Salvage yards and auction hauliers keep asking us for a car carrier that one driver can load alone at the roadside, with no dock and no forklift. Most of what they move doesn't run, and some of it won't even roll. I want a two-deck semitrailer plus a bed over the tractor's cab: seven cars a trip, six of them on the trailer, up to 1.8 t each. If a hose bursts or the air is lost, no deck may come down, and no car may run off the front of a high bed during loading.

It goes behind a two-axle bonneted tractor. The fifth wheel's top is 1,265 mm above the road and takes a 2 inch SAE J700 kingpin. The cab roof is 2,580 mm up, and the frame rails are 860 mm across the outside. The tractor gives us oil at 172 bar, air at 7 to 8 bar and 12 V. The legal limits are 65 ft (19.81 m) for the whole rig, 102 in (2.59 m) wide and 13 ft 6 in (4.115 m) high with cars on. Lamps go to FMVSS 108 and the underride guard to FMVSS 224. Keep the empty trailer under 9 t, because every tonne we add is a tonne they can't haul. It lives outdoors and runs on salted roads.

We'll build about 60 a year, and I'd like the works cost near $120,000 without the tractor. Remember what we are: a trailer fabrication shop. The longest bar our saw can take is 6 m, and there's no money for press tools or moulds.

---

**Getting a dead car off the road**

The whole trailer follows from one driver and a car that won't move. The pull comes first. With all four wheels locked, on a 22 degree slope with a friction of 0.7, an 18 kN car needs 18 × (0.37 + 0.65) = 18 kN. A 35.6 kN hydraulic worm winch gives nearly twice that on its first layer of rope. A full drum pulls less, and the maker's figure for it must stay above 18 kN. The worm holds the car when the oil stops. Each of the seven places gets its own winch, so nobody re-rigs a cable past a loaded car.

Then the slope. The deck has to be about 1,020 mm high to clear the wheels. Loose ramps at 9 degrees would be over 6 m long, which is no job for one man. I could tilt the bed until its tail is on the road, but with the axles at 10,800 and 11,830 mm from the nose only 2,800 mm of bed lies behind the rear one, and the tilt would be about 20 degrees. Leaving the axles 3 m further forward for good would load them almost to the 80 kN that each is rated for. So they slide. Drawn 3,200 mm forward, they leave 6,000 mm behind them, and the tail's underside, 975 mm up, reaches the road at 9.3 degrees.

One 102 mm cylinder of 3,200 mm stroke moves the undercarriage. Its 76 mm rod is the worry. From a saddle at the gland to the rod pin is 3,395 mm, so it buckles at π²EI/L² = 294 kN, and the cylinder pushes 140 kN. The undercarriage's steel runners slide on nylon glides inside the bed's bottom chords, which are channels for that reason. The tyres are 770 mm high and the runners' undersides 861 mm, which leaves 91 mm for a bump stop at 85.

**Lifting the nose**

At 9.3 degrees the kingpin end rises about 1.33 m. Upright rams won't fit: between the coupler plate and the nose planks there are 135 mm. I lay the cylinders down instead. A long hitch lever is hinged under the step of the bed and carries the kingpin at its front end, and two 102 × 813 cylinders push it away from the nose. Moments about the axles give about 72 kN on the kingpin, 43 of it from the cars. On a 2,690 mm arm against a cylinder lever of 923 mm that needs 210 kN, and the pair gives 281. On the road the nose's keels lie on the coupler plate, so the hitch carries the pull but not the weight.

**The upper deck**

The upper tail must come down about 2 m to meet the lower bed. Upright posts would need slides as long as that fall, beside the car doors. Swinging arms do it with short cylinders: 401 mm of stroke drops the rear arm's tip by 1,557 mm. Six arms stand in steel towers astride the side trusses. The front four are alike, with cylinders of 102 mm bore on the left and 95 on the right; the rear two are longer, with 127 and 121. Each left cylinder's rod side feeds the smaller right one, so the pair stays level. If the rear pair alone held both cars and the bed, about 44 kN, the first cylinder of the series-plumbed pair would need 44 × 1,145 / 295 = 171 kN with the deck up, and under 190 on the way down. It has 218.

The middle arms are pinned to the rear bed and fix it lengthwise. The front and rear arms carry nylon blocks in tracks, because the distance between arm tips changes as they swing. The deck is in two beds, hinged together, so each pair of arms can move on its own.

Every cylinder that holds a deck has a load-holding valve, but I don't want to drive on oil. Each arm's heel is a toothed arc with two pawls, one against falling and one against being thrown up. A spring pulls them in and air pushes them out, so lost air means a locked deck. Arms and pawls are 25 mm plate of 450 HB, for the teeth; it needs preheating before the hubs are welded in.

The over-cab bed slides 813 mm on its own frame, back to within 12 mm of the upper deck. Hinged flaps at the front of this bed and of the upper front bed swing up past upright, to 130 degrees, and stop a car's wheels.

**Nine tonnes, and sixty a year**

The mass limit decides the beds. The trailer's planks, bar four heavier ones, weigh about 1.45 t in aluminium. The same section in steel would be 4.2 t, and that alone breaks the limit. So beds and trusses are 6061-T6, and steel is kept mainly for towers, arms, hitch, undercarriage and over-cab frame.

The cost aim decides the plank. One extruded section, 217 × 50 mm with 3.5 mm walls, serves all four beds: 144 pieces a trailer, which pays for a die. Only the four planks under the tower feet are of a heavier section. If one plank took a whole axle, it would see 4.5 kN × 465 mm / 35,700 mm³ = 59 MPa at rest and 117 in a 2 g bump, over the 110 I allow beside a weld. Two raised rails, welded along the planks, share the load with the neighbours. Chords and rails longer than 6 m are butt-welded from sawn lengths. Webs, cheeks, keels and lugs are laser-cut; tower backs and the bumper are bent on the brake. Pins are turned, and their holes are drilled, the hitch's in line after the bed is welded.

Aluminium is welded only to aluminium. Painted steel is bolted to it, with galvanised shims between tower and chord, because of the salt.

Cylinders, winches, valves, braked air-ride axles, wheels, landing legs, kingpin, tail switches, reflective tape and lamps are bought.

**Putting it together**

Weld the beds and steel frames, with the axles' hangers and spring caps under the undercarriage, and paint the steel. Dress the undercarriage with axles, glides, tanks and valves. Fit the slide cylinder and legs to the lower bed. Shim and bolt the front and middle towers, then pin in their pawls, arms and cylinders. In the rear towers these go in first, and the outer cheek and the bolts close them. Run in the undercarriage, pin it, and bolt stops into the chord mouths and the switches inside the tail plates. Pin the hitch, hoist the upper beds on to the arms, bolt on their tracks, then fit the remaining hoses and couple up. The over-cab frame goes on the tractor separately. The reflective tape is stuck on last.

**Check against the brief**

- Seven cars of 1.8 t: seven places and seven winches. The loaded trailer is about 187 kN, so on the road each axle carries about 58 of its rated 80. With the axles forward and the bed tilted they come close to 80 even if they share evenly. The worst split has to be worked out, and heavier axles fitted if it passes 80; to be tested. I estimate 103 MPa at the worst butt weld in a 2 g bump, against 110. That is thin; to be tested. The 110 is about yield beside a weld, so a safe margin is missed: the chords need thicker walls at that joint, and how thick is to be worked out, within the mass limit. At 15 mm the coupler plate would reach yield in the same bump if the keels shared the nose's weight evenly. So it is 20 mm thick, which brings the stress to (15/20)² = 0.56 of yield; to be tested too.
- One driver, no dock: met in layout, loading time to be tested. The lowered upper deck is 12.8 degrees steeper than the tilted bed, so about 22 to the road, and a long, low nose will drag on the 100 mm rails. How far these must be lowered or cut back is still to be worked out.
- Deck held without oil or air: load-holding valves and sprung pawls; to be tested.
- No car off the front: wheel stops on both high front beds. Their strength against a winch's full 35.6 kN has to be calculated, then tested.
- Length 19.53 m of the 19.81 allowed, and width 2,533 mm of 2,590: met.
- Height 4.115 m with cars: missed for ordinary cars in two places. The over-cab bed stands at 2,990 mm, which leaves 1,125 mm for a car. Two cars stacked over the nose share 2,545 mm. Over the main deck a stack has 2,995 mm, with the upper deck lowered on its locks. Above an ordinary car of 1,450 mm the nose leaves 1,095 mm. Even most sports cars are too tall for either place, so in practice both are for crushed cars, and states seldom give a height permit for a load that can be split. A question for the buyer: are five ordinary cars and two crushed ones a trip enough?
- Empty trailer under 9 t: 8.1 t estimated, to be weighed.
- Tractor fit: J700 kingpin, coupler plate at 1,265 mm, oil at 172 bar, pawl cylinders for air up to 8 bar, 12 V, frame plates on the 860 mm rails, and the over-cab bed's side rails at 2,820 mm, above the 2,580 mm roof: met.
- Underride guard: 536 mm above the road (560 allowed), 298 mm ahead of the tail (305), 90 mm in from each side (100): met in position. FMVSS 223, which 224 calls up, asks for a height of 100 mm. At the tube's ends, 40 mm beyond the bumper, an 80 mm tube would miss that by 20, so it is a 4 inch one, 101.6 mm high: met. Strength to be tested. Lamps are placed for FMVSS 108. Its reflective tape, 50 mm wide in red and white, isn't in the model yet. It is to run along each side on the nose chord, the bottom chord and the kerb. That is 12.2 m of the trailer's 14.63, and half is asked. It also crosses the guard tube, and so takes in the reflectors' places, which then need none. But the tail must have a second full-width strip, and the lamps, 134 mm across their grommets, leave no 50 mm band free on the 195 mm bumper. The upper deck's thin tail has no face for the white corner marks either: missed. What is to carry both has to be worked out, and the model has nothing for them.
- Salt: paint, zinc and drained hollows; to be tested.
- $120,000: not costed. Parts, hours and the dies for the rails, chords and both plank sections have to be priced. The common plank section, the four like arms and the bought units serve it.

Trade-offs I accept: the tilt cylinders have stroke left after the tail lands, and the lift must stop there, since the shallow tail can't carry the loaded trailer. With the axles fully forward, that isn't left to the driver. A sealed switch sits inside each tail plate, and the road presses its lever up 9 mm as the tail lands, which opens the feed to the tilt valve's lifting coil. The two are wired in series and closed until then, so a broken wire stops the lift too; to be tested under load. But the levers hang 100 mm below the tail's edge and 555 mm ahead of it, so they miss the road if the tail lands at over 10 degrees, as it can with the axles more than about half a metre short of fully forward. A third switch in the same series, closed only with the axles fully forward, must prevent that lift; the model lacks it. The model still has the chords without thicker walls at the worst butt weld. I accept neither gap: both must be closed before release. The lift arms are flat plates and sway sideways; a doubler stiffens the rear ones. The sway under load, and whether the front four need doublers too, remain to be calculated. Worn glides can only be changed with the undercarriage drawn out.

design.py (build123d, millimetres) builds the pieces and their assembly, and ends with product, the parts list, where each made piece names the folder of its shop programs. Its other words: bodies: what moves as one, the first standing still; joins: how the copies of a body hold; joints: a tree, each at 0 in the pose drawn; stops: copies that meet at the end of a range; loops: pins that close a linkage; rolls: how it runs on the floor; springs: their two ends; cables: drawn only; order: each copy with the way it comes from, and how far; show: about six seconds of the product at work; along: threaded on before the wire is fixed; carries: the load of its use; yearly: how many are made in a year; spec: the ratings, loads, sizes and flows of such a product. Part 1 of 4:

FILE: design.py
"""Two-deck car carrier semitrailer with sliding axles and tilt hitch, on its tractor with an over-cab bed."""
from functools import cache
from itertools import cycle
from math import atan2, cos, degrees, dist, radians, sin, sqrt, tan

from build123d import *

# x runs back from the trailer's nose. Side outlines are (x, z) or (x, z, corner radius); odd copies are on the left (-y).
SIDES = (-1, 1)


def box(w, h, wall, r):
    return dict(type="box", w=w, h=h, wall=wall, r=r)


def angle(w, h, wall):
    return dict(type="angle", w=w, h=h, wall=wall)


def flat(w, h):
    return dict(type="rect", w=w, h=h)


def extrusion(outline, *holes):
    return dict(type="polygon", outline=outline, holes=holes)


def channel(w, h, wall):
    back = wall - w / 2
    outline = [(-w / 2, 0), (w / 2, 0), (w / 2, wall), (back, wall), (back, h - wall), (w / 2, h - wall), (w / 2, h), (-w / 2, h)]
    return extrusion(outline) | dict(w=w, h=h, wall=wall)


def rectangle(x0, x1, z0, z1, *r):
    return [(x0, z0, *r), (x1, z0, *r), (x1, z1, *r), (x0, z1, *r)]


def polar(r, a):
    return r * cos(radians(a)), r * sin(radians(a))


def slope(a, b):
    return degrees(atan2(b[1] - a[1], b[0] - a[0]))


def spread(first, last, n):
    return [first + (last - first) * k / (n - 1) for k in range(n)]


# Planks, end plates and raised rails, common to the four beds
PLANK_W, PLANK_H, PLANK_WALL = 217, 50, 3.5  # depth and wall
PLANK_EDGE = [(PLANK_W / 2, -PLANK_H), (PLANK_W / 2, -4), (PLANK_W / 2 - 4, 0)]
PLANK_VOID = [(PLANK_WALL / 2, PLANK_WALL - PLANK_H), (PLANK_W / 2 - PLANK_WALL, PLANK_WALL - PLANK_H), (PLANK_W / 2 - PLANK_WALL, -6),
              (PLANK_W / 2 - 6, -PLANK_WALL), (PLANK_WALL / 2, -PLANK_WALL)]
PLANK = extrusion([(s * u, z) for s in SIDES for u, z in PLANK_EDGE[::s]], *[[(s * u, z) for u, z in PLANK_VOID] for s in SIDES])
TOWER_PLANK = extrusion(PLANK["outline"], *[rectangle(a, b, 10 - PLANK_H, -10) for a, b in ((-98.5, -20), (-10, 10), (20, 98.5))])  # walls
SHORT_PLANK, END_W, END_T = 765, 200, 12
EDGE_BAR, EDGE_SETBACK, TAIL_RIB_Y = flat(25, PLANK_H - END_T), 42.5, (540, 990)  # under the end plates
KEYHOLE_D, KEYHOLE_SLOT, KEYHOLE_REACH, KEYHOLE_PITCH = 56, 14, 65, 140  # for 10 mm chain
RAIL_Y, RAIL_W, RAIL_H, RAIL_WEB, RAMP_RUNS, RAMP_T = 410, 70, 100, 8, (250, 350), 8  # a ramp at the front and at the rear
RAIL = extrusion([(s * y, z) for s in SIDES for y, z in [(35, 0), (35, 8), (RAIL_WEB / 2, 10), (RAIL_WEB / 2, 90), (35, 92), (35, RAIL_H)][::s]])
LOWER_RINGS, UPPER_RING = ((4100, 4650, 8650), (9450,)), 250  # lashing rings between the cars, bolted to the rails' webs
BOLT_HOLE, BIG_HOLE = 13.5, 17.5  # clearance for M12 and M16

# Lower bed. The saw takes 6 m, so the long chords and rails are butt-welded lengths
LENGTH, HALF, SIDE_Y = 14630, 1220, 1170
NOSE_Z, DECK_Z, KERB_Z = 1470, 1020, 1120
FLOOR = [(180, NOSE_Z), (2700, NOSE_Z), (3960, DECK_Z), (8810, DECK_Z), (13560, DECK_Z)]  # under the raised rails
SILL = [(0, 1420), (1430, 1420), (3810, 970), (8735, 970), (13660, 970)]  # top of the bottom chord
CAP = [(0, 1520), (2690, 1520), (3970, 1290), (7600, 1290), (11265, 1290), (11550, KERB_Z)]  # underside of the top chord
KERB_X, WEB_T = (11500, 14570), 5
DRAIN_X, DRAIN_D = 11700, 12  # the hollow top chord drains into the kerb, which is open at both ends
TOP_CHORD, NOSE_CHORD, DIAGONAL = box(100, 100, 10, 11), box(120, 140, 15, 16), box(50, 60, 10, 14)
# The bottom chord is a channel, the axle slide's way; the tyres rise past its short lower flange. The nose chord's walls meet it
BOTTOM_CHORD = extrusion([(-60, 0), (60, 0), (60, -15), (-45, -15), (-45, -125), (15, -125), (15, -140), (-60, -140), (-60, -75), (-57, -70), (-60, -65)])
DECK_PLANK_X = spread(FLOOR[2][0] + PLANK_W / 2, LENGTH - END_W - PLANK_W / 2, 48)
CHORD_Y, DIAGONAL_Y, WEB_Y = HALF - 60, HALF - 25, SIDE_Y - WEB_T / 2
DIAGONAL_X, DIAGONAL_PITCH, DIAGONALS = 4230, 700, 10
FIRST_DIAGONAL, SECOND_DIAGONAL = (2680, 3040), (3700, 3390)  # x of foot and head
ACCESS_X, ACCESS_Z, ACCESS_D = (5940, 10140), 1095, 140
LOWER_PLANK = 2 * (SIDE_Y - WEB_T)
NOSE_PACKER, NOSE_PACKER_X = flat(50, CAP[0][1] - SILL[0][1]), (775, 1345)  # ties the chords together under the front tower
NOSE_BEAM, HINGE_BEAM, ANCHOR_BEAM = channel(80, 185, 25), box(120, 120, 15, 16), box(300, 110, 12, 13)
HINGE_BEAM_AT, BEAM_L = (3150, 1025), 2 * (HALF - 120)
MARKERS, MARKER_D = [(150, 1495), (7380, 1200), (14200, 950)], 19  # holes for 3/4 inch side marker lamps
NOSE_MARKER_Y, ABS_MARKER = 1040, (13950, 950)  # front clearance lamps; the ABS lamp is in the left tail plate, and both are cut alike
SOCKET_Y, SOCKET_SCREWS = 600, (-36.5, 36.5)  # SAE J560 seven-pole socket
SWITCH_AT, SWITCH_SCREWS, SWITCH_DEPTH = (14075, 930), (-33, 33), 40  # inside the tail plates; they stop the tilt as the tail lands

# Upper beds and over-cab bed
UPPER_Z, UPPER_HALF, SIDE_WEB, SIDE_Z, SIDE_H = 3060, 1090, 10, 2960, 285
FRONT_BED, REAR_BED, REAR_SIDE = (-310, 4485), (4525, 14350), (4540, 10500, 13930)
FRONT_RAIL, REAR_RAIL = (170, 3960), (4950, 13840)
UPPER_PLANK = 2 * (UPPER_HALF - SIDE_WEB)
SIDE_RAIL = [(0, 0), (70, 0), (70, 10), (SIDE_WEB, 10), (SIDE_WEB, SIDE_H - 16), (70, SIDE_H - 16), (70, SIDE_H), (5, SIDE_H), (0, SIDE_H - 5),
             (0, 215), (2, 210), (0, 205), (0, 85), (2, 80), (0, 75)]
CAB_BED, CAB_Z, CAB_SIDE_Z, CAB_END_W, CAB_RAIL = (-4900, -1100), 2990, 2820, 250, (-4800, -1580)
CAB_SIDE = extrusion([(0, 0), (70, 0), (70, 10), (10, 10), (10, 110), (70, 110), (70, 120), (10, 120), (10, 171), (70, 171), (70, 185), (0, 185),
                      (0, 130), (2, 125), (0, 120)])

# Wheel stops at the front of the upper front bed and the over-cab bed: flaps that lie on the deck, or stand past upright against their lugs
STOP_Y, STOP_AXIS, STOP_SWING, STOP_FLAP, STOP_LUG_Y, STOP_LUG_T, STOP_T = 745, 30, 130, (40, 200), 240, 15, 12
STOP_EAR_Y = STOP_LUG_Y - (STOP_LUG_T + STOP_T) / 2 - 0.75

# Winches: five hang in plank openings under two straps, two stand behind a beam
WINCH_R, WINCH_Y, WINCH_W, WINCH_PITCH = 95, 175, 110, 114
WINCH_SCREWS = [(e * WINCH_PITCH / 2, s * WINCH_Y) for s in SIDES for e in SIDES]
STRAP_T, STRAP_W, STRAP_R, STRAP_END_T = 8, 150, 24, 15
STRAP = [(s * x, z + STRAP_T / 2) for s in SIDES for x, z in [(98, WINCH_R - 5), (155, 0), (215, 0)][::s]]
WINCH_BEAM, WINCH_BEAM_L, WINCH_HIGH = channel(100, 180, 15), 2 * RAIL_Y + RAIL_W, 95

# Deck lifts: places are measured from the arm's pivot
PIVOTS = [(1020, 2370), (5925, 2370), (10935, 2110)]
LIFT_STROKE, OVERTRAVEL = 406, 5  # the stroke that is left at the top lifts an arm off its pawl
CHEEK_T, ARM_T, BACK_T, BACK_R = 12, 25, 8, 16
TOWER_SHIM_T, DOUBLER_T = 1.5, 15  # shims are picked, 0.5 to 2.5 thick, to fill the gap beside the top chord
GAP = TOP_CHORD["w"] + 2 * TOWER_SHIM_T
TIP, ROD_END, BASE = (-690, 540), (-735, 275), (-140, -600)
REAR_TIP, REAR_ROD_END, REAR_BASE = (1145, 800), (295, -206), (-700, -570)
LIFTS = [(TIP, ROD_END, BASE), (TIP, ROD_END, BASE), (REAR_TIP, REAR_ROD_END, REAR_BASE)]
TOWER_BOLTS = [[(x, CAP[i][1] + z - pivot[1]) for z in (25, 75) for x in spread(*ends, 5)]
               for pivot, i, ends in zip(PIVOTS, (0, 2, 3), [(-190, 270), (-190, 270), (-760, 40)])]
TIE_BOLTS = [(-780, -330), (-680, -40)]  # hold the rear tower's outer cheek
TIE_SPACER = dict(type="tube", d=30, wall=6)
# The inner cheeks of the middle and rear towers reach down to a foot, which is bolted through two heavy planks
FOOT_PLANKS, KNEE_SHIFTS = ((8, 9), (30, 31)), (-40, 40)
TOWER_FOOT_X = [(DECK_PLANK_X[a] + DECK_PLANK_X[b]) / 2 for a, b in FOOT_PLANKS]
TOWER_FOOT_L, TOWER_FOOT_W, TOWER_FOOT_T, TOWER_FOOT_Y = 360, 135, 20, SIDE_Y - GAP / 2
PLANK_BOLT_X, PLANK_BOLT_Y = [e * (DECK_PLANK_X[1] - DECK_PLANK_X[0]) / 2 for e in SIDES], (1010, 1065)
REAR_BACK = [(-812, -715), (-812, -150), (-700, 5), (-500, 5)]
ARM_WINDOW = [(210, 90, 25), (500, 160, 25), (275, -80, 25)]
PIN, BIG_PIN, PIN_TAIL, CENTRE_HOLE, END_PLAY, CLEVIS_W, CLEVIS_GAP = 25, 45, 10, 2.5, 0.4, 67, 27
PIN_SHIM_T = 2.5  # shim rings under a circlip are picked, 0 to 5 thick, to take up the scatter of welded plates
CLIP_SEAT = PIN_SHIM_T + END_PLAY
PIN_PLAY, CIRCLIP = 0.25, {PIN: (23.9, 1.2), BIG_PIN: (42.5, 1.75)}  # DIN 471 groove and ring thickness
HUB_D, HUB_BORE, HUB_L, BUSH_L, BOSS_T = 76, 55, GAP - 1.5, 28, 12
BUSH_D = HUB_BORE + 0.09  # a press fit
VALVE_AT, CAB_VALVE_AT = (NOSE_BEAM["w"] - NOSE_BEAM["wall"], NOSE_Z - NOSE_BEAM["h"] / 2), (-900, 1040)
VALVE_PITCH, SECTIONS, CAB_SECTIONS = 54, 11, 2
VALVE_BOLTS, CAB_VALVE_BOLTS = ([e * (n * VALVE_PITCH / 2 + 33) for e in SIDES] for n in (SECTIONS, CAB_SECTIONS))

# Deck locks: u across and w along the line from the pivot through the lock
LOCK_WAYS, HEEL_R, ROOT_R = (283, 283, 205), 270, 258
TOOTH_PITCH, ROOT_HALF, MOUTH_HALF, BACKLASH = 5, 0.9, 1.8, 0.6  # degrees; with these 20 degree flanks the load draws a pawl in
PAWL_U, PAWL_W, AIR_W, SPRING_W, STOP_W, PAWL_LIFT, PAWL_T = 110, 298, 383, 493, 326, 13, 25
PAWL_HUB, AIR_Y, SPRING_Y, SPRING_D, SPRING_WIRE = dict(type="round", d=50), 18.5, -26.5, 24, 3

# Tracks, anchors and deck hinge
SHELF, SHELF_Z, DECK_BOLT_Z = angle(150, 100, 10), 2945, 2990
TRACK_X, TRACK_L, TRACK_BOLTS, TRACK_HALF, TRACK_ANGLE = (320, 12360), 740, spread(-320, 320, 6), 55.5, angle(40, 80, 6)
ANCHOR_X, ANCHOR_L, ANCHOR_BOLTS = PIVOTS[1][0] + TIP[0], 360, spread(-150, 150, 4)
TRACK_GUSSET, ANCHOR_GUSSET = 256, 100
BLOCK, BLOCK_L, BLOCK_Y, RECESS_D, RECESS = flat(35, 70), 150, 30.5, 40, 5  # the recess takes a circlip
HINGE, LEAF_T, PACKER_T, SHIM_T = (4505, 2925), 12, 20, 4
LEAF_BOLTS = [(x, z - HINGE[1]) for x in (150, 440) for z in (DECK_BOLT_Z, 3090)]

# Tilt hitch
KINGPIN_X, FIFTH_Z, COUPLER_T, TILT_STROKE = 340, 1265, 20, 813
# The coupler's pins lie ahead of the kingpin, so the load always rocks the fifth wheel forward, until it or the plate meets its stop
HITCH_NOSE, HITCH_HINGE, TILT_BASE, TILT_END = (KINGPIN_X - 80, 1350), (2950, 1220), (1250, 1350), (2200, 630)
TILT_Y, HITCH_Y, KEEL_GAP, KEEL_T, LUG_T, TILT_CLEVIS_W = 470, 280, 130, 20, 20, 87
TORQUE_TUBE, TORQUE_AT, HITCH_TOP, HITCH_WEB_T = box(180, 180, 12, 24), (2350, 1060), 1410, 8
HITCH_HUB_L, KEEL_OUT = KEEL_GAP - 3, TILT_Y + KEEL_GAP / 2 + KEEL_T
COLLAR_D, ROLL_PIN_D = 90, 8  # a spring pin through a collar keeps each hitch pin from turning in the keels
GUIDE_X, GUIDE_PLAY = 160, 3  # on the road the keels lie on the coupler, astride two guides
LEG_X, LEG_FOOT, LEG_STROKE, LEG_PAD_Z, CRANK_Z, CRANK_R, OUTRIGGER_X = 2350, 520, 630, 900, 950, 250, 125
LEG_BOLTS = [(LEG_X + x, z) for x in (-80, 80) for z in (940, 1350)]
TRUNK_Y, TRUNK_Z = 760, 1370  # where the hoses pass under the nose
BIGHT_Z, BIGHT_R = 2350, 250  # top and bend radius of the lines between tractor and trailer

# Undercarriage
AXLES, AXLE_D, WHEEL_R, TRACK, TYRE_W, DUAL = (10800, 11830), 127, 385, 1791, 215, 250  # 215/75R17.5
SLIDE_STROKE, SLIDE_Z, SLIDE_BASE, SLIDE_END = 3200, 900, 5815, 12665
CROSS_X, FRAME_Z, FRAME_Y, CROSS_HALF = (10315, SLIDE_END), 735, 450, 1063
CROSS_BEAM, MAIN_BEAM, RUNNER = box(150, 150, 10, 16), box(100, 150, 10, 16), box(100, 80, 8, 12)
RUNNER_X, RUNNER_L, RUNNER_Y, RUNNER_Z, RUNNER_GLIDES = sum(CROSS_X) / 2, 2530, 1138, 901, (-1060, 1060)
GLIDE, GLIDE_L, GLIDE_SCREWS, GLIDE_OUT = flat(50, 14), 360, (-130, 130), 15
SUPPORT_X, SLIDE_D = 9270, 116  # a saddle holds the long cylinder at its gland
SLIDE_STOP, SLIDE_STOP_X, SLIDE_STOP_BOLTS = flat(50, 80), 13740, (-30, 30)  # shuts the mouth of each channel
TRAY, TRAY_T, TRAY_Y = [(-45, 30), (-45, 0), (45, 0), (45, 30)], 3, -300  # for the cable chain
BUMPER_X, BUMPER_L, BUMPER_T, BUMPER_R, BUMPER_HALF = 14330, 2180, 5, 10, 95
BUMPER = [(-75, -BUMPER_HALF), (0, -BUMPER_HALF), (0, BUMPER_HALF), (-75, BUMPER_HALF)]
# Underride guard to FMVSS 224: under 560 above the road, within 305 of the tail and 100 of the sides
GUARD, GUARD_L = box(101.6, 101.6, 8, 12), 2260  # 4 inch tube: FMVSS 223 asks for 100 of height
GUARD_AT = (BUMPER_X + BUMPER_T / 2 - GUARD["w"] / 2, FRAME_Z - BUMPER_HALF - BUMPER_T / 2 - GUARD["h"] / 2)
LAMPS, LAMP_D = (-980, -830, 830, 980), 114.3  # holes for 4 inch grommet lamps
REAR_MARKERS, LICENCE_Y = (-1065, -200, 0, 200, 1065), -680  # clearance, identification and licence lamps to FMVSS 108
FLAP_Y, FLAP_W, FLAP_T, FLAP_BOLTS, TANK_BOLTS = 785, 550, 6, (-220, 0, 220), (-330, 330)
# The brake valve and the air springs' levelling valve are bolted behind the front cross beam
AIR_VALVE_X, BRAKE_VALVE_Y, LEVEL_VALVE_Y = CROSS_X[0] + CROSS_BEAM["w"] / 2, -200, 100
BRAKE_VALVE_BOLTS, LEVEL_VALVE_BOLTS = (-100, 100), (-45, 45)

# Over-cab frame
POST, CAB_CROSS_X, CAB_RUNNER_Y, CAB_RUNNER_Z = box(70, 70, 8, 10), (-4400, -1690), 1029, 2881
CAB_CROSS = box(120, 70, 8, 10)  # lies flat and anchors the slide cylinder
CAB_CROSS_AT = (CAB_CROSS_X[0] + (CAB_CROSS["w"] - POST["w"]) / 2, CAB_RUNNER_Z)
CAB_RUNNER_X, CAB_RUNNER_L, CAB_GLIDES = -2950, 2970, (-445, 1285)
FRONT_POST, FRONT_POST_Y = [(-4680, 842), (-4680, 1900), (CAB_CROSS_X[0], CAB_RUNNER_Z - 35)], 955
REAR_POST = [(380, 1470), (930, CAB_RUNNER_Z - 35)]  # (y, z)
POST_WEB_FOOT = 15  # up the post: there the web stands on the mount's corner, and is welded to it from end to end
MOUNT, MOUNT_X, MOUNT_Y, FOOT_T, TIE_AT = box(100, 250, 6, 12), (-1860, -1290), 380, 12, (-1370, 1730)
FRONT_FOOT_BOLTS, POST_BEAM, POST_BEAM_L = (-65, 65), box(200, 200, 6, 12), 2020  # the beam takes the place of the tractor's bumper
POST_BEAM_TOP = FRONT_POST[0][1] - FOOT_T
# Six plates, welded to suit the truck, are bolted through the webs of its frame rails: x, z of the welded end, and up or down
FRAME_PLATES, FRAME_PLATE_BOLTS = [(-4635, POST_BEAM_TOP, 1), (-1760, 1290, -1), (-1370, 1290, -1)], (115, 215)
FRAME_HOLES = [(x, z + way * up) for x, z, way in FRAME_PLATES for up in FRAME_PLATE_BOLTS]
CAB_STROKE, CAB_OUT, CAB_SLIDE = 813, 35, (-4240, -3000)  # the bed stands 35 out, and its stroke ends 12 short of the trailer's deck

# Tractor: its outside only
TRACTOR_AXLES, TRACTOR_R, TRACTOR_TYRE, CHASSIS_Z, CAB_HALF, CAB_BACK = (-3945, KINGPIN_X), 550, 260, 1220, 930, -1930
DRIVE_DUAL, CHASSIS_Y, CHASSIS_T = 280, 430, 10
CHASSIS = [(-4700, 860), (-4700, 1090), (-1928, 1090), (-1928, CHASSIS_Z), (-380, CHASSIS_Z), (-250, 1090), (1000, 1090), (1000, 860)]
CAB_SIDE_VIEW = [(CAB_BACK, 1100), (CAB_BACK, 2580, 60), (-2930, 2580, 90), (-3330, 1900), (-3400, 1880),
                 (-3400, 1400), (-3150, 900), (-3050, 900), (-3050, 1100)]
DOOR = [(-2080, 1140), (-2080, 2460, 70), (-2950, 2460, 70), (-3280, 1900), (-3300, 1620), (-3060, 1140)]
SIDE_WINDOW = [(-2150, 1925, 30), (-2150, 2380, 50), (-2920, 2380, 50), (-3190, 1925, 20)]
FENDER = [(-4570, 880), (-4570, 1200, 150), (-4380, 1480, 250), (-3620, 1480, 200), (-3400, 1400), (-3150, 900),
          (-3200, 780), (-3480, 1230, 150), (-4260, 1230, 250), (-4490, 880)]


# ---- Building blocks ----
def shape(outline):
    with BuildSketch() as face:
        Polygon(*[p[:2] for p in outline], align=None)
        for x, z, r in [p for p in outline if len(p) == 3]:
            fillet(face.vertices().sort_by_distance((x, z, 0))[0], r)
    return face.sketch if face.face().normal_at().Z > 0 else -face.face()


def plate(outline, t, holes=(), eyes=(), windows=()):
    """An upright plate, centred on y = 0. Holes and the round eyes that surround them are (x, z, diameter)."""
    with BuildPart() as part:
        with BuildSketch(Plane.XZ):
            add(shape(outline))
            for mode, rounds in ((Mode.ADD, eyes), (Mode.SUBTRACT, holes)):
                for x, z, d in rounds:
                    with Locations((x, z)):
                        Circle(d / 2, mode=mode)
            for window in windows:
                add(shape(window), mode=Mode.SUBTRACT)
        extrude(amount=t / 2, both=True)
    return part.part


def bar(section, x0, x1, z=0, bevels=(0, 0), holes=()):
    """A length of section along x, its centre at z. A hole is (point, direction, diameter, depth)."""
    kind, w, h, wall = (section.get(k) for k in ("type", "w", "h", "wall"))
    with BuildPart() as part:
        with BuildSketch(Plane.YZ.offset(x0 - 400)), Locations((0, z)):
            if kind == "box":
                RectangleRounded(w, h, section["r"])
                RectangleRounded(w - 2 * wall, h - 2 * wall, section["r"] - wall, mode=Mode.SUBTRACT)
            elif kind == "tube":
                Circle(section["d"] / 2)
                Circle(section["d"] / 2 - wall, mode=Mode.SUBTRACT)
            elif kind == "round":
                Circle(section["d"] / 2)
            elif kind == "rect":
                Rectangle(w, h)
            elif kind == "angle":
                add(shape([(0, 0), (w, 0), (w, wall), (wall, wall), (wall, h), (0, h)]))
            else:
                add(shape(section["outline"]))
                for void in section["holes"]:
                    add(shape(void), mode=Mode.SUBTRACT)
        extrude(amount=x1 - x0 + 800)
        for x, bevel, keep in zip((x0, x1), bevels, (Keep.TOP, Keep.BOTTOM)):
            split(bisect_by=Plane((x, 0, 0), z_dir=(1, 0, -tan(radians(bevel)))), keep=keep)
        for point, way, d, depth in holes:
            with Locations(Plane(point, z_dir=way)):
                Cylinder(d / 2, depth, align=(Align.CENTER, Align.CENTER, Align.MIN), mode=Mode.SUBTRACT)
    return part.part

def member(section, path, i, z=0, cuts=(None, None), holes=()):
    """Stretch i of a path, mitred to its neighbours; a cut given is that end face's slope (90 upright, 0 level)."""
    ways = [slope(a, b) for a, b in zip(path, path[1:])]
    beside = (ways[max(i - 1, 0)], ways[min(i + 1, len(ways) - 1)])
    faces = [(ways[i] + way) / 2 + 90 if cut is None else cut for cut, way in zip(cuts, beside)]
    return bar(section, 0, dist(path[i], path[i + 1]), z, [(ways[i] - face) % 180 - 90 for face in faces], holes)


def cross_holes(places, y, depth, d=BOLT_HOLE):
    return [((x, y, z), (0, 1, 0), d, depth) for x, z in places]


def formed(path, t, r, width, holes=()):
    """A strip bent along its centre line, inside radius r. A hole is (point, direction, diameter)."""
    with BuildPart() as part:
        with BuildSketch(Plane.XZ):
            with BuildLine():
                FilletPolyline(*path, radius=r + t / 2)
            trace(line_width=t)
        extrude(amount=width / 2, both=True)
        for point, way, d in holes:
            with Locations(Plane(point, z_dir=way)):
                Cylinder(d / 2, 2 * t, mode=Mode.SUBTRACT)
    return part.part


def turned(outline):
    """An outline of (radius, z) revolved about z."""
    with BuildPart() as part:
        with BuildSketch(Plane.XZ):
            add(shape(outline))
        revolve(axis=Axis.Z)
    return part.part


def block(x0, x1, y0, y1, z0, z1):
    return Solid.make_box(x1 - x0, abs(y1 - y0), z1 - z0, Plane((x0, min(y0, y1), z0)))


def rod(a, b, d):
    return Solid.make_cylinder(d / 2, dist(a, b), Plane(a, z_dir=Vector(b) - Vector(a)))


def at(point, y=0, tilt=0):
    return Pos(point[0], y, point[1]) * Rot(0, -tilt, 0)


def along(path, i, y=0):
    return at(path[i], y, slope(path[i], path[i + 1]))

def facing(s):
    """Turns a piece drawn for the left side round for the right."""
    return Rot(0, 0, 90 + 90 * s)


def toward(s):
    """Points a piece's z axis to the left (-1) or right (1)."""
    return Rot(-90 * s, 0, 0)


def on(path, x):
    a, b = next((a, b) for a, b in zip(path, path[1:]) if a[0] <= x <= b[0])
    return x, a[1] + (x - a[0]) * tan(radians(slope(a, b)))


def plus(a, b):
    return a[0] + b[0], a[1] + b[1]


ACROSS, TURNED = Rot(0, 0, 90), Rot(0, 0, 180)


# ---- Beds ----
def make_lower_plank(): return bar(PLANK, -LOWER_PLANK / 2, LOWER_PLANK / 2)
def make_upper_plank(): return bar(PLANK, -UPPER_PLANK / 2, UPPER_PLANK / 2)
def make_short_plank(): return bar(PLANK, -SHORT_PLANK / 2, SHORT_PLANK / 2)
def make_tower_plank(): return bar(TOWER_PLANK, -LOWER_PLANK / 2, LOWER_PLANK / 2,
                                   holes=[((s * y, 0, 0), (0, 0, -1), BIG_HOLE, PLANK_H) for y in PLANK_BOLT_Y for s in SIDES])


def end_plate(width, length, outer_y):
    with BuildPart() as part:
        with BuildSketch():
            Rectangle(width, length)
            for s in SIDES:
                for k, way in enumerate((135, 45, 135)):
                    with Locations(Pos(10 if way > 90 else -10, s * (outer_y - k * KEYHOLE_PITCH)) * Rot(0, 0, -s * way)):
                        Circle(KEYHOLE_D / 2, mode=Mode.SUBTRACT)
                        SlotCenterPoint((KEYHOLE_REACH / 2, 0), (KEYHOLE_REACH - 7, 0), KEYHOLE_SLOT, mode=Mode.SUBTRACT)
        extrude(amount=-END_T)
    return part.part


def make_lower_end_plate(): return end_plate(END_W, LOWER_PLANK, 1010)
def make_upper_end_plate(): return end_plate(END_W, UPPER_PLANK, 880)
def make_cab_end_plate(): return end_plate(CAB_END_W, UPPER_PLANK, 900)
def make_lower_edge_bar(): return bar(EDGE_BAR, -LOWER_PLANK / 2, LOWER_PLANK / 2)
def make_upper_edge_bar(): return bar(EDGE_BAR, -UPPER_PLANK / 2, UPPER_PLANK / 2)
def make_tail_rib(): return plate([(-430, -PLANK_H), (0, -PLANK_H), (0, -END_T), (170, -END_T), (170, -20), (0, -58), (-160, -92), (-430, -65)],
                                  END_T)  # tapered to lie on the lower bed
def ring_holes(places): return cross_holes([(x, RAIL_H / 2) for x in places], -RAIL_WEB / 2, RAIL_WEB, BIG_HOLE)
def make_nose_packer(): return bar(NOSE_PACKER, *NOSE_PACKER_X)
def make_nose_rail(): return member(RAIL, FLOOR, 0)
def make_step_rail(): return member(RAIL, FLOOR, 1)
def make_middle_rail(): return member(RAIL, FLOOR, 2, holes=ring_holes([x - FLOOR[2][0] for x in LOWER_RINGS[0]]))
def make_tail_rail(): return member(RAIL, FLOOR, 3, holes=ring_holes([x - FLOOR[3][0] for x in LOWER_RINGS[1]]))
def make_front_rail(): return bar(RAIL, 0, FRONT_RAIL[1] - FRONT_RAIL[0])
def make_rear_rail(): return bar(RAIL, 0, (REAR_RAIL[1] - REAR_RAIL[0]) / 2, holes=ring_holes([UPPER_RING]))
def make_cab_rail(): return bar(RAIL, 0, CAB_RAIL[1] - CAB_RAIL[0])


RAMP_BAR, (RAMP, LONG_RAMP) = flat(RAIL_W, RAMP_T), ([(0, RAIL_H - RAMP_T - 1), (run - 20, 0)] for run in RAMP_RUNS)


def ramp(path): return bar(RAMP_BAR, 0, dist(*path), RAMP_T / 2, (slope(*path), -60))
def make_rail_ramp(): return ramp(RAMP)
def make_long_ramp(): return ramp(LONG_RAMP)
def make_nose_chord(): return member(NOSE_CHORD, SILL, 0, -70)
def make_slope_chord(): return member(NOSE_CHORD, SILL, 1, -70, (None, 90))
def make_bottom_chord(): return bar(BOTTOM_CHORD, -dist(*SILL[3:]) / 2, dist(*SILL[3:]) / 2)


def top_chord(i, tower=None, cuts=(None, None)):
    bolts = [] if tower is None else [(PIVOTS[tower][0] + x - CAP[i][0], PIVOTS[tower][1] + z - CAP[i][1]) for x, z in TOWER_BOLTS[tower]]
    return member(TOP_CHORD, CAP, i, 50, cuts, cross_holes(bolts, -50, 100, BIG_HOLE))


def make_nose_top_chord(): return top_chord(0, tower=0)
def make_step_top_chord(): return top_chord(1)
def make_middle_top_chord(): return top_chord(2, tower=1)
def make_rear_top_chord(): return top_chord(3, tower=2)
def make_tail_top_chord(): return top_chord(4, cuts=(None, 0))
def make_kerb(): return bar(TOP_CHORD, 0, KERB_X[1] - KERB_X[0], 50, (0, -60),
                            [((DRAIN_X - KERB_X[0], 0, TOP_CHORD["h"]), (0, 0, -1), DRAIN_D, TOP_CHORD["wall"])])


def diagonal_path(foot, head):
    return [on(SILL, foot), on(CAP, head)]


TRUSS_H = CAP[2][1] - SILL[2][1]
SLOPES = slope(*SILL[1:3]), slope(*CAP[1:3])


def make_first_diagonal(): return member(DIAGONAL, diagonal_path(*FIRST_DIAGONAL), 0, 0, SLOPES)
def make_second_diagonal(): return member(DIAGONAL, diagonal_path(*SECOND_DIAGONAL), 0, 0, SLOPES)
def make_diagonal(): return bar(DIAGONAL, -TRUSS_H / sqrt(2), TRUSS_H / sqrt(2), 0, (-45, -45))
def make_front_web(): return plate([*SILL[:3], on(SILL, CAP[2][0]), *CAP[2::-1]], WEB_T, [(*MARKERS[0], MARKER_D)])
def make_middle_web(): return plate(rectangle(CAP[2][0], SILL[3][0], SILL[3][1], CAP[2][1]), WEB_T,
                                    [(ACCESS_X[0], ACCESS_Z, ACCESS_D), (*MARKERS[1], MARKER_D)])


def make_rear_web():
    return plate([SILL[3], (LENGTH, SILL[3][1]), (LENGTH, DECK_Z), (KERB_X[0], DECK_Z), (KERB_X[0], KERB_Z), CAP[5], CAP[4], on(CAP, SILL[3][0])],
                 WEB_T, [(ACCESS_X[1], ACCESS_Z, ACCESS_D)])


def make_tail_plate():
    x = SILL[4][0]
    return plate([(x, DECK_Z), (x, DECK_Z - 190), (LENGTH, DECK_Z - 45, 20), (LENGTH, DECK_Z)], END_T,
                 [(*MARKERS[2], MARKER_D), (*ABS_MARKER, MARKER_D), *[(SLIDE_STOP_X + u, RUNNER_Z, BIG_HOLE) for u in SLIDE_STOP_BOLTS],
                  *[(SWITCH_AT[0] + u, SWITCH_AT[1], 8) for u in SWITCH_SCREWS]])


def make_nose_beam():
    z, wall = NOSE_BEAM["h"] / 2, NOSE_BEAM["wall"]
    return bar(NOSE_BEAM, -BEAM_L / 2, BEAM_L / 2, holes=cross_holes([(y, z) for y in VALVE_BOLTS], -40, wall)
               + cross_holes([(SOCKET_Y + y, z) for y in SOCKET_SCREWS], -40, wall, 8)
               + cross_holes([(s * NOSE_MARKER_Y, z) for s in SIDES], -40, wall, MARKER_D))


def make_hinge_beam(): return bar(HINGE_BEAM, -BEAM_L / 2, BEAM_L / 2)
def make_anchor_beam(): return bar(ANCHOR_BEAM, -(HALF - 15), HALF - 15)


def keel(pad=(), holes=()):
    """Carries the hitch's hinge and the tilt cylinder under the nose"""
    (x, z), under = HINGE_BEAM_AT, PLANK_H / cos(radians(slope(*FLOOR[1:3])))
    knee, seat = FLOOR[1][0] - PLANK_H * tan(radians(-slope(*FLOOR[1:3]) / 2)), FIFTH_Z + COUPLER_T
    return plate([(80, seat), (700, seat), (1500, 1170), *pad, (2600, 1170), (x - 60, z - 50), (x - 60, z + 60), (x + 60, z + 60),
                  (x + 60, on(FLOOR, x + 60)[1] - under), (knee, NOSE_Z - PLANK_H), (80, NOSE_Z - PLANK_H)],
                 KEEL_T, [(*TILT_BASE, BIG_PIN), (*HITCH_HINGE, BIG_PIN), *holes])


def make_inner_keel(): return keel()
def make_outer_keel(): return keel([(LEG_X - 300, 1170, 60), (LEG_X - 160, LEG_PAD_Z, 20), (LEG_X + 160, LEG_PAD_Z, 20)], [(*p, BIG_HOLE) for p in LEG_BOLTS])


def make_outrigger():
    """Stands across on either side of a leg, from the keel to the side truss, and clears the crank"""
    top, side = NOSE_Z - PLANK_H, LOWER_PLANK / 2
    return plate([(KEEL_OUT, LEG_PAD_Z + 10), (620, LEG_PAD_Z + 10), (690, 1275, 40), (side, 1275), (side, top), (KEEL_OUT, top)], KEEL_T, [(TRUNK_Y, TRUNK_Z, 50)])


def make_pin_collar():
    with BuildPart() as part:
        with BuildSketch(Plane.XZ):
            Circle(COLLAR_D / 2)
            Circle(BIG_PIN / 2, mode=Mode.SUBTRACT)
        extrude(amount=KEEL_T / 2, both=True)
        Cylinder(ROLL_PIN_D / 2, COLLAR_D + 2, rotation=(0, 90, 0), mode=Mode.SUBTRACT)
    return part.part


def make_cylinder_support():
    top, r = DECK_Z - PLANK_H - SLIDE_Z, SLIDE_D / 2
    return plate([(-150, top), (-70, -r - 22, 40), (70, -r - 22, 40), (150, top)], LUG_T, [(0, 0, SLIDE_D + 1)], windows=[rectangle(-45, 45, 0, top)])


def make_slide_lug(): return plate([(-90, -42), (45, -42, 35), (45, 42, 35), (-90, 42)], LUG_T, [(0, 0, PIN)])
def make_cab_slide_lug(): return plate([(-120, 59), (-40, -40, 30), (40, -40, 30), (120, 59)], LUG_T, [(0, 0, PIN)])


def side_section(s):
    return extrusion([(-s * y, z) for y, z in SIDE_RAIL])


def side_rail(s, x0, x1, bevel, bolts):
    return bar(side_section(s), 0, x1 - x0, 0, (0, bevel), [((x - x0, 0, z - SIDE_Z), (0, -s, 0), BOLT_HOLE, SIDE_WEB) for x, z in bolts])


TRACK_HOLES = [[(middle + x, DECK_BOLT_Z) for x in TRACK_BOLTS] for middle in TRACK_X]
ANCHOR_HOLES = [(ANCHOR_X + x, DECK_BOLT_Z) for x in ANCHOR_BOLTS]
LEAF_HOLES = [[plus(HINGE, (way * x, z)) for x, z in LEAF_BOLTS] for way in SIDES]


def make_front_side_rail(s): return side_rail(s, *FRONT_BED, -15, TRACK_HOLES[0] + LEAF_HOLES[0])
def make_middle_side_rail(s): return side_rail(s, *REAR_SIDE[:2], 0, ANCHOR_HOLES + LEAF_HOLES[1])
def make_tail_side_rail(s): return side_rail(s, *REAR_SIDE[1:], 0, TRACK_HOLES[1])
def make_cab_side_rail(): return bar(CAB_SIDE, -(CAB_BED[1] - CAB_BED[0]) / 2, (CAB_BED[1] - CAB_BED[0]) / 2)
def make_winch_strap(): return formed(STRAP, STRAP_T, STRAP_R, STRAP_W, [((x, 0, STRAP[2][1]), (0, 0, 1), BOLT_HOLE) for x, _ in WINCH_SCREWS[:2]])
def make_strap_end(): return plate([(-170, 0), (-62, 0), (-40, 32, 20), (40, 32, 20), (62, 0), (170, 0), (100, 98, 30), (-100, 98, 30)],
                                   STRAP_END_T)
def make_winch_beam(): return bar(WINCH_BEAM, -WINCH_BEAM_L / 2, WINCH_BEAM_L / 2,
                                  holes=cross_holes([(y, WINCH_HIGH + x) for x, y in WINCH_SCREWS], -50, WINCH_BEAM["wall"]))


def make_tail_horn():
    """Ends a side rail, cut away underneath so that the lip comes down on the lower bed."""
    x, tip, top = REAR_SIDE[2], REAR_BED[1], SIDE_Z + SIDE_H
    return plate([(x, SIDE_Z), (tip, UPPER_Z - END_T), (tip, UPPER_Z), (tip - 175, UPPER_Z), (x + 60, top, 10), (x, top)], SIDE_WEB)


def make_stop_flap():
    half = STOP_LUG_Y + STOP_LUG_T / 2
    return plate(rectangle(*STOP_FLAP, -half, half, 5), STOP_T)


def make_stop_ear(): return plate([(0, STOP_T - STOP_AXIS), (150, STOP_T - STOP_AXIS), (150, -6), (0, 26)], STOP_T, [(0, 0, PIN)], [(0, 0, 54)])


def make_stop_lug():
    horn = [plus(polar(u, STOP_SWING), polar(STOP_AXIS - STOP_T, STOP_SWING - 90)) for u in (22, 80)]
    return plate([(-110, -STOP_AXIS), (26, -STOP_AXIS), (26, 22, 10), *horn, (-62, 58, 10)], STOP_LUG_T, [(0, 0, PIN)])


# ---- Towers, arms and locks ----
def in_lock(k, u, w):
    return plus(polar(w, LOCK_WAYS[k]), polar(u, LOCK_WAYS[k] - 90))


def tower_pins(k):
    return [in_lock(k, -PAWL_U, PAWL_W), in_lock(k, PAWL_U, PAWL_W), in_lock(k, 0, STOP_W), LIFTS[k][2]]


def cheek(k, outline, windows, footed, bolts=()):
    """The outline starts with its lower edge, which a footed cheek carries on down to the deck."""
    holes = [(0, 0, BIG_PIN + 0.2), *[(*p, PIN) for p in tower_pins(k)], *[(*p, BIG_HOLE) for p in [*TOWER_BOLTS[k], *bolts]]]
    x, z = PIVOTS[k]
    heel = [(TOWER_FOOT_X[k - 1] + e * TOWER_FOOT_L / 2 - x, DECK_Z + TOWER_FOOT_T - z) for e in SIDES] if footed else []
    return plate([outline[0], *heel, *outline[1:]], CHEEK_T, holes, windows=windows)


def upright_cheek(k, foot, footed=False):
    return cheek(k, [(-245, foot), (325, foot), (325, -135, 20), (70, 70, 60), (-75, 70, 70), (-75, -555, 20), (-170, -555, 35), (-245, foot + 110)],
                 [rectangle(25, 145, -420, -385, 17)], footed)


def make_front_cheek(): return upright_cheek(0, -890)
def make_middle_cheek(footed=False): return upright_cheek(1, -1080, footed)


def make_rear_cheek(footed=False):
    return cheek(2, [(-820, -820), (95, -820), (95, -170, 100), (70, 70, 65), (-100, 70, 60), (-200, 15, 100), (-705, 15, 40), (-820, -145, 40)],
                 [[(-570, -110, 16), (-538, -100, 16), (-492, -235, 16), (-524, -245, 16)],
                  [(-668, -472, 15), (-115, -270, 15), (-55, -503, 15), (-622, -637, 15)]], footed, TIE_BOLTS)


def make_middle_inner_cheek(): return make_middle_cheek(footed=True)
def make_rear_inner_cheek(): return make_rear_cheek(footed=True)
def make_tower_knee(): return plate([(0, 0), (115, 0), (115, 30), (90, 340), (12, 440), (0, 440)], CHEEK_T)


def make_tower_foot():
    """Drawn from the top chord's inner shim, inward."""
    return plate(rectangle(-TOWER_FOOT_L / 2, TOWER_FOOT_L / 2, 0, TOWER_FOOT_W), TOWER_FOOT_T,
                 [(x, TOWER_FOOT_Y - y, BIG_HOLE) for x in PLANK_BOLT_X for y in PLANK_BOLT_Y])


def tower_shim(k):
    (x0, z0), (x1, z1) = TOWER_BOLTS[k][0], TOWER_BOLTS[k][-1]
    return plate(rectangle(-40, x1 - x0 + 40, -22, z1 - z0 + 22), TOWER_SHIM_T, [(x - x0, z - z0, BIG_HOLE) for x, z in TOWER_BOLTS[k]])


def make_tower_shim(): return tower_shim(0)
def make_rear_tower_shim(): return tower_shim(2)


def tower_back_path(k):
    return [(319, TOWER_BOLTS[k][0][1] + 80), (319, -138), (100, 38)]


def make_front_tower_back(): return formed(tower_back_path(0), BACK_T, BACK_R, GAP)
def make_middle_tower_back(): return formed(tower_back_path(1), BACK_T, BACK_R, GAP)
def make_rear_tower_back(): return formed(REAR_BACK, BACK_T, BACK_R, GAP)
def make_tie_spacer(): return bar(TIE_SPACER, -GAP / 2, GAP / 2)


def make_pivot_boss():
    with BuildPart() as part:
        with BuildSketch(Plane.XZ):
            Circle(45)
            Circle(BIG_PIN / 2 + 0.1, mode=Mode.SUBTRACT)
        extrude(amount=BOSS_T / 2, both=True)
    return part.part


def teeth(first_gap, gaps):
    gap = [(HEEL_R, -MOUTH_HALF), (ROOT_R, -ROOT_HALF), (ROOT_R, ROOT_HALF), (HEEL_R, MOUTH_HALF)]
    return [polar(r, first_gap + TOOTH_PITCH * k + a) for k in range(gaps) for r, a in gap]

def arm(k, outline, windows=()):
    tip, rod_end, _ = LIFTS[k]
    return plate(outline, ARM_T, [(0, 0, HUB_D + 0.4), (*tip, PIN), (*rod_end, PIN)], [(0, 0, 140), (*tip, 66), (*rod_end, 72)], windows)


def make_arm():
    return arm(0, [(-667, 562), (-720, 548), (-768, 283), (-725, 255), (-672, 260, 25), polar(HEEL_R, 214), *teeth(LOCK_WAYS[0] - 52.5, 13),
                   polar(HEEL_R, 294.5), (68, -10), (-25, 64), (-360, 205, 200), (-553, 418, 200)])


def make_rear_arm():
    return arm(2, [(1118, 818), (920, 450, 40), (-225, 30, 80), polar(HEEL_R, 192), *teeth(LOCK_WAYS[2] - 7.5, 17), polar(HEEL_R, 281.5),
                   (130, -170, 60), (250, -172, 15), (288, -233), (325, -230), (475, -10, 150), (1020, 340, 80), (1175, 790)],
               [ARM_WINDOW])


def make_arm_doubler():
    """Welded all round to the rear arm's inner face, against sway"""
    return plate([(-80, 65, 30), (-80, -90, 30), (130, -150, 60), (345, -125, 30), (465, 10, 150), (860, 258, 20), (700, 352, 20)],
                 DOUBLER_T, [(0, 0, HUB_D + 0.4)], windows=[ARM_WINDOW])


def hub(length): return turned(rectangle(HUB_BORE / 2, HUB_D / 2, 0, length))
def make_arm_hub(): return hub(HUB_L)

def make_bush():
    r = BUSH_D / 2
    return turned([(BIG_PIN / 2, 0), (r, 0), (r, BUSH_L - 2), (r - 0.6, BUSH_L), (BIG_PIN / 2, BUSH_L)])


def make_pawl():
    tooth = [(HEEL_R + 4, BACKLASH - 2.1), (ROOT_R, BACKLASH - ROOT_HALF), (ROOT_R, ROOT_HALF - 0.1), (HEEL_R + 4, 2)]
    nose = [polar(r, 90 - TOOTH_PITCH * k - a) for k in (0.5, 1.5) for r, a in tooth]
    outline = [*nose, (100, 268), (138, 308), (126, SPRING_W + 16, 12), (94, SPRING_W + 16, 12), (88, 340, 25), (35, 313), (6, 292.3)]
    return plate([(u - PAWL_U, w - PAWL_W, *r) for u, w, *r in outline], PAWL_T,
                 [(0, 0, PAWL_HUB["d"] + 0.4), (0, AIR_W - PAWL_W, 10), (0, SPRING_W - PAWL_W, 6)], [(0, 0, 84)])


def make_pawl_hub(): return bar(PAWL_HUB, -HUB_L / 2, HUB_L / 2, holes=[((-HUB_L / 2, 0, 0), (1, 0, 0), PIN, HUB_L)])


SPRING_L, SPRING_FREE = 2 * PAWL_U - 6, 185


def make_lock_spring(): return turned(rectangle(SPRING_D / 2 - SPRING_WIRE, SPRING_D / 2, 0, SPRING_L))


def pin_outline(d, grip):
    """Head under z = 0, then the shank."""
    r, head, end = (d - PIN_PLAY) / 2, d / 2 + 5, grip + PIN_TAIL
    return [(0, -6), (head, -6), (head, 0), (r, 0), (r, end - 1.5), (r - 1.5, end), (0, end)]


def on_centre(outline):
    """A pin over three diameters long is turned on the tailstock and keeps its centre hole."""
    return outline[-1][1] - outline[0][1] > 6 * outline[-3][0]


def plain_pin(outline):
    end = outline[-1][1]
    return turned([*outline[:-1], (CENTRE_HOLE, end), (0, end - CENTRE_HOLE)] if on_centre(outline) else outline)


def ring_groove(d, z):
    return turned(rectangle(CIRCLIP[d][0] / 2, d, z, z + CIRCLIP[d][1] + 0.1))


def pin(d, grip):
    with BuildPart() as part:
        add(plain_pin(pin_outline(d, grip)))
        add(ring_groove(d, grip + CLIP_SEAT), mode=Mode.SUBTRACT)
    return part.part


TOWER_W, HINGE_W = GAP + 2 * CHEEK_T, PACKER_T + LEAF_T - SHIM_T
PIVOT_PIN, TILT_PIN, HITCH_PIN = (TOWER_W + BOSS_T, 78), (TILT_CLEVIS_W, TILT_CLEVIS_W / 2), (KEEL_GAP + 3 * KEEL_T, 130)  # grip, grease outlet
SLIDER_L, SLIDER_R = 2 * BLOCK_Y + BLOCK["w"], (PIN - PIN_PLAY) / 2
SLIDER_PIN = [(0, 0), (SLIDER_R, 0), (SLIDER_R, SLIDER_L - 1.5), (SLIDER_R - 1.5, SLIDER_L), (0, SLIDER_L)]
SLIDER_GROOVES = RECESS - END_PLAY - CIRCLIP[PIN][1] - 0.1, SLIDER_L - RECESS + END_PLAY


def greased(blank, grip, outlet):
    """Drilled from its tail for an M8 x 1 grease nipple"""
    end, floor = grip + PIN_TAIL, outlet - 7
    with BuildPart() as part:
        add(blank)
        add(turned([(0, floor - 2.1), (3.5, floor), (3.5, end - 10), (4, end - 10), (4, end), (0, end)]), mode=Mode.SUBTRACT)
        add(rod((-BIG_PIN, 0, outlet), (BIG_PIN, 0, outlet), 4), mode=Mode.SUBTRACT)
    return part.part


def make_hitch_pin():
    with BuildPart() as part:
        add(greased(plain_pin(pin_outline(BIG_PIN, HITCH_PIN[0])), *HITCH_PIN))
        add(rod((-BIG_PIN, 0, KEEL_T / 2), (BIG_PIN, 0, KEEL_T / 2), ROLL_PIN_D), mode=Mode.SUBTRACT)
    return part.part


def make_pivot_pin(): return greased(pin(BIG_PIN, PIVOT_PIN[0]), *PIVOT_PIN)
def make_tilt_pin(): return greased(pin(BIG_PIN, TILT_PIN[0]), *TILT_PIN)
def make_tower_pin(): return pin(PIN, TOWER_W)
def make_clevis_pin(): return pin(PIN, CLEVIS_W)
def make_hinge_pin(): return pin(PIN, HINGE_W)


def make_slider_pin():
    with BuildPart() as part:
        add(plain_pin(SLIDER_PIN))
        add([ring_groove(PIN, z) for z in SLIDER_GROOVES], mode=Mode.SUBTRACT)
    return part.part


# ---- Tracks, anchors and deck hinge ----
def shelf(length, bolts):
    return bar(SHELF, -length / 2, length / 2, holes=cross_holes([(x, DECK_BOLT_Z - SHELF_Z) for x in bolts], 0, SHELF["wall"]))


def make_track_shelf(): return shelf(TRACK_L, TRACK_BOLTS)
def make_anchor_shelf(): return shelf(ANCHOR_L, ANCHOR_BOLTS)
def make_track_angle(): return bar(TRACK_ANGLE, -TRACK_L / 2, TRACK_L / 2)
def make_gusset(): return plate([(0, 0), (125, 0), (125, 10), (10, 85), (0, 85)], BACK_T)
def make_slider_block(): return bar(BLOCK, -BLOCK_L / 2, BLOCK_L / 2,
                                    holes=[((0, -BLOCK["w"] / 2, 0), (0, 1, 0), *bore) for bore in ((PIN, BLOCK["w"]), (RECESS_D, RECESS))])
def make_anchor_lug(): return plate([(-100, 35), (-30, -40, 35), (30, -40, 35), (100, 35)], LUG_T, [(0, 0, PIN)])
def packer(t): return plate(rectangle(90, 490, 35, 195, 8), t, [(*p, BOLT_HOLE) for p in LEAF_BOLTS])
def make_hinge_packer(): return packer(PACKER_T)
def make_hinge_shim(): return packer(SHIM_T)


def make_hinge_leaf():
    return plate([(10, -38), (490, 35, 8), (490, 195, 8), (90, 195, 8), (-32, 22)], LEAF_T, [(0, 0, PIN), *[(*p, BOLT_HOLE) for p in LEAF_BOLTS]], [(0, 0, 80)])


# ---- Tilt hitch
def make_coupler_plate(): return plate(rectangle(-330, 330, -KEEL_OUT - 5, KEEL_OUT + 5, 60), COUPLER_T, [(0, 0, 73.5)])
def make_coupler_lug(): return plate([(-130, -65), (130, -65), (35, 50, 40), (-35, 50, 40)], LUG_T, [(0, 0, PIN)])


def make_nose_guide():
    half = KEEL_GAP / 2 - GUIDE_PLAY
    return plate([(-half, 0), (half, 0), (half, 45), (half - 30, 100, 15), (30 - half, 100, 15), (-half, 45)], LUG_T)


def tube_window():
    """The tube lies against two sides, and has 2 mm for its own tolerance at the others."""
    (x, z), half = TORQUE_AT, TORQUE_TUBE["w"] / 2
    return rectangle(x - half, x + half + 2, z - half, z + half + 2, TORQUE_TUBE["r"])


def make_hitch_beam():
    nose, heel = HITCH_NOSE[0] - 55, FIFTH_Z + COUPLER_T + 2
    return plate([(nose, 1295, 50), (450, heel), (700, heel), (950, 1225), (1420, 1210, 200), (2230, 930, 60), (2485, 930, 50),
                  (2485, 1190), (2320, HITCH_TOP, 60), (nose, HITCH_TOP, 50)],
                 ARM_T, [(*HITCH_NOSE, PIN)], windows=[tube_window(), [(1640, 1310, 30), (2160, 1310, 30), (2160, 1070, 30)]])


def make_hitch_web():
    """Joins the two beams along their tops, so that the hitch is stiff sideways."""
    half = HITCH_Y - ARM_T / 2
    return plate(rectangle(HITCH_NOSE[0] + 70, 2280, -half, half), HITCH_WEB_T, [(x, 0, 280) for x in spread(800, 1800, 3)])


def make_hitch_link():
    return plate([(2200, 660), (2245, 665, 15), (2245, 730), (2222, 1190, 30), (2480, 1190), (2938, 1286), (2992, 1168), (2330, 577, 60), (2200, 577)],
                 ARM_T, [(*TILT_END, BIG_PIN), (*HITCH_HINGE, HUB_D + 0.4)], [(*TILT_END, 110), (*HITCH_HINGE, 140)], [tube_window()])


def make_torque_tube(): return bar(TORQUE_TUBE, -TILT_Y - 30, TILT_Y + 30)
def make_hitch_hub(): return hub(HITCH_HUB_L)


# ---- Undercarriage ----
def glide_seats(section, places, out=0):
    """Where the glides lie on a left runner: on top and underneath, both moved out, and outside."""
    return [Pos(x, y) * Rot(turn, 0, 0) * Pos(0, 0, depth / 2) for x in places
            for y, turn, depth in ((-out, 0, section["h"]), (-out, 180, section["h"]), (0, 90, section["w"]))]


def runner(section, length, places, out=0):
    seats = [seat * Pos(x) for seat in glide_seats(section, places, out) for x in GLIDE_SCREWS]
    return bar(section, -length / 2, length / 2, holes=[(p.position, -p.z_axis.direction, 8, section["wall"]) for p in seats])


def make_runner(): return runner(RUNNER, RUNNER_L, RUNNER_GLIDES, GLIDE_OUT)
def make_cab_runner(): return runner(POST, CAB_RUNNER_L, CAB_GLIDES)


def make_glide():
    with BuildPart() as part:
        add(bar(GLIDE, -GLIDE_L / 2, GLIDE_L / 2, 7))
        with Locations(*[(x, 0, GLIDE["h"]) for x in GLIDE_SCREWS]):
            CounterSinkHole(4.5, 11, counter_sink_angle=90)
    return part.part


def cross_beam(places, inner=()):
    wall = CROSS_BEAM["wall"]
    return bar(CROSS_BEAM, -CROSS_HALF, CROSS_HALF,
               holes=cross_holes([(y, 0) for y in places], -75, wall, 10) + cross_holes([(-y, 0) for y in inner], 75 - wall, wall, 10))


FLAP_HOLES = [s * (FLAP_Y + y) for y in FLAP_BOLTS for s in SIDES]
AIR_VALVE_HOLES = [BRAKE_VALVE_Y + y for y in BRAKE_VALVE_BOLTS] + [LEVEL_VALVE_Y + y for y in LEVEL_VALVE_BOLTS]


def make_front_cross_beam(): return cross_beam(TANK_BOLTS, AIR_VALVE_HOLES)
def make_rear_cross_beam(): return cross_beam([*TANK_BOLTS, *FLAP_HOLES])
def make_main_beam(): return bar(MAIN_BEAM, 0, CROSS_X[1] - CROSS_X[0] - CROSS_BEAM["w"])
def make_tail_beam(): return bar(MAIN_BEAM, 0, BUMPER_X - BUMPER_T / 2 - CROSS_X[1] - CROSS_BEAM["w"] / 2)
def make_corner_plate(): return plate([(-90, -175, 10), (90, -175, 10), (90, 185), (-90, 185)], ARM_T)
def make_rod_lug(): return plate([(-58, -90), (58, -90), (45, 45, 35), (-45, 45, 35)], LUG_T, [(0, 0, PIN)])
def make_bumper(): return formed(BUMPER, BUMPER_T, BUMPER_R, BUMPER_L,
                                 [((0, y, 0), (1, 0, 0), d) for places, d in ((LAMPS, LAMP_D), ((*REAR_MARKERS, LICENCE_Y), MARKER_D)) for y in places])
def make_guard_tube(): return bar(GUARD, -GUARD_L / 2, GUARD_L / 2)
def make_guard_hanger(): return plate([(-300, 0), (-300, -15), (-30, -115), (0, -115), (0, 0)], LUG_T)
def make_chain_tray(): return formed(TRAY, TRAY_T, TRAY_T, CROSS_X[1] - CROSS_X[0] + CROSS_BEAM["w"])
def make_slide_stop(): return bar(SLIDE_STOP, -60, 60, holes=cross_holes([(x, 0) for x in SLIDE_STOP_BOLTS], -SLIDE_STOP["w"] / 2, SLIDE_STOP["w"], 16))
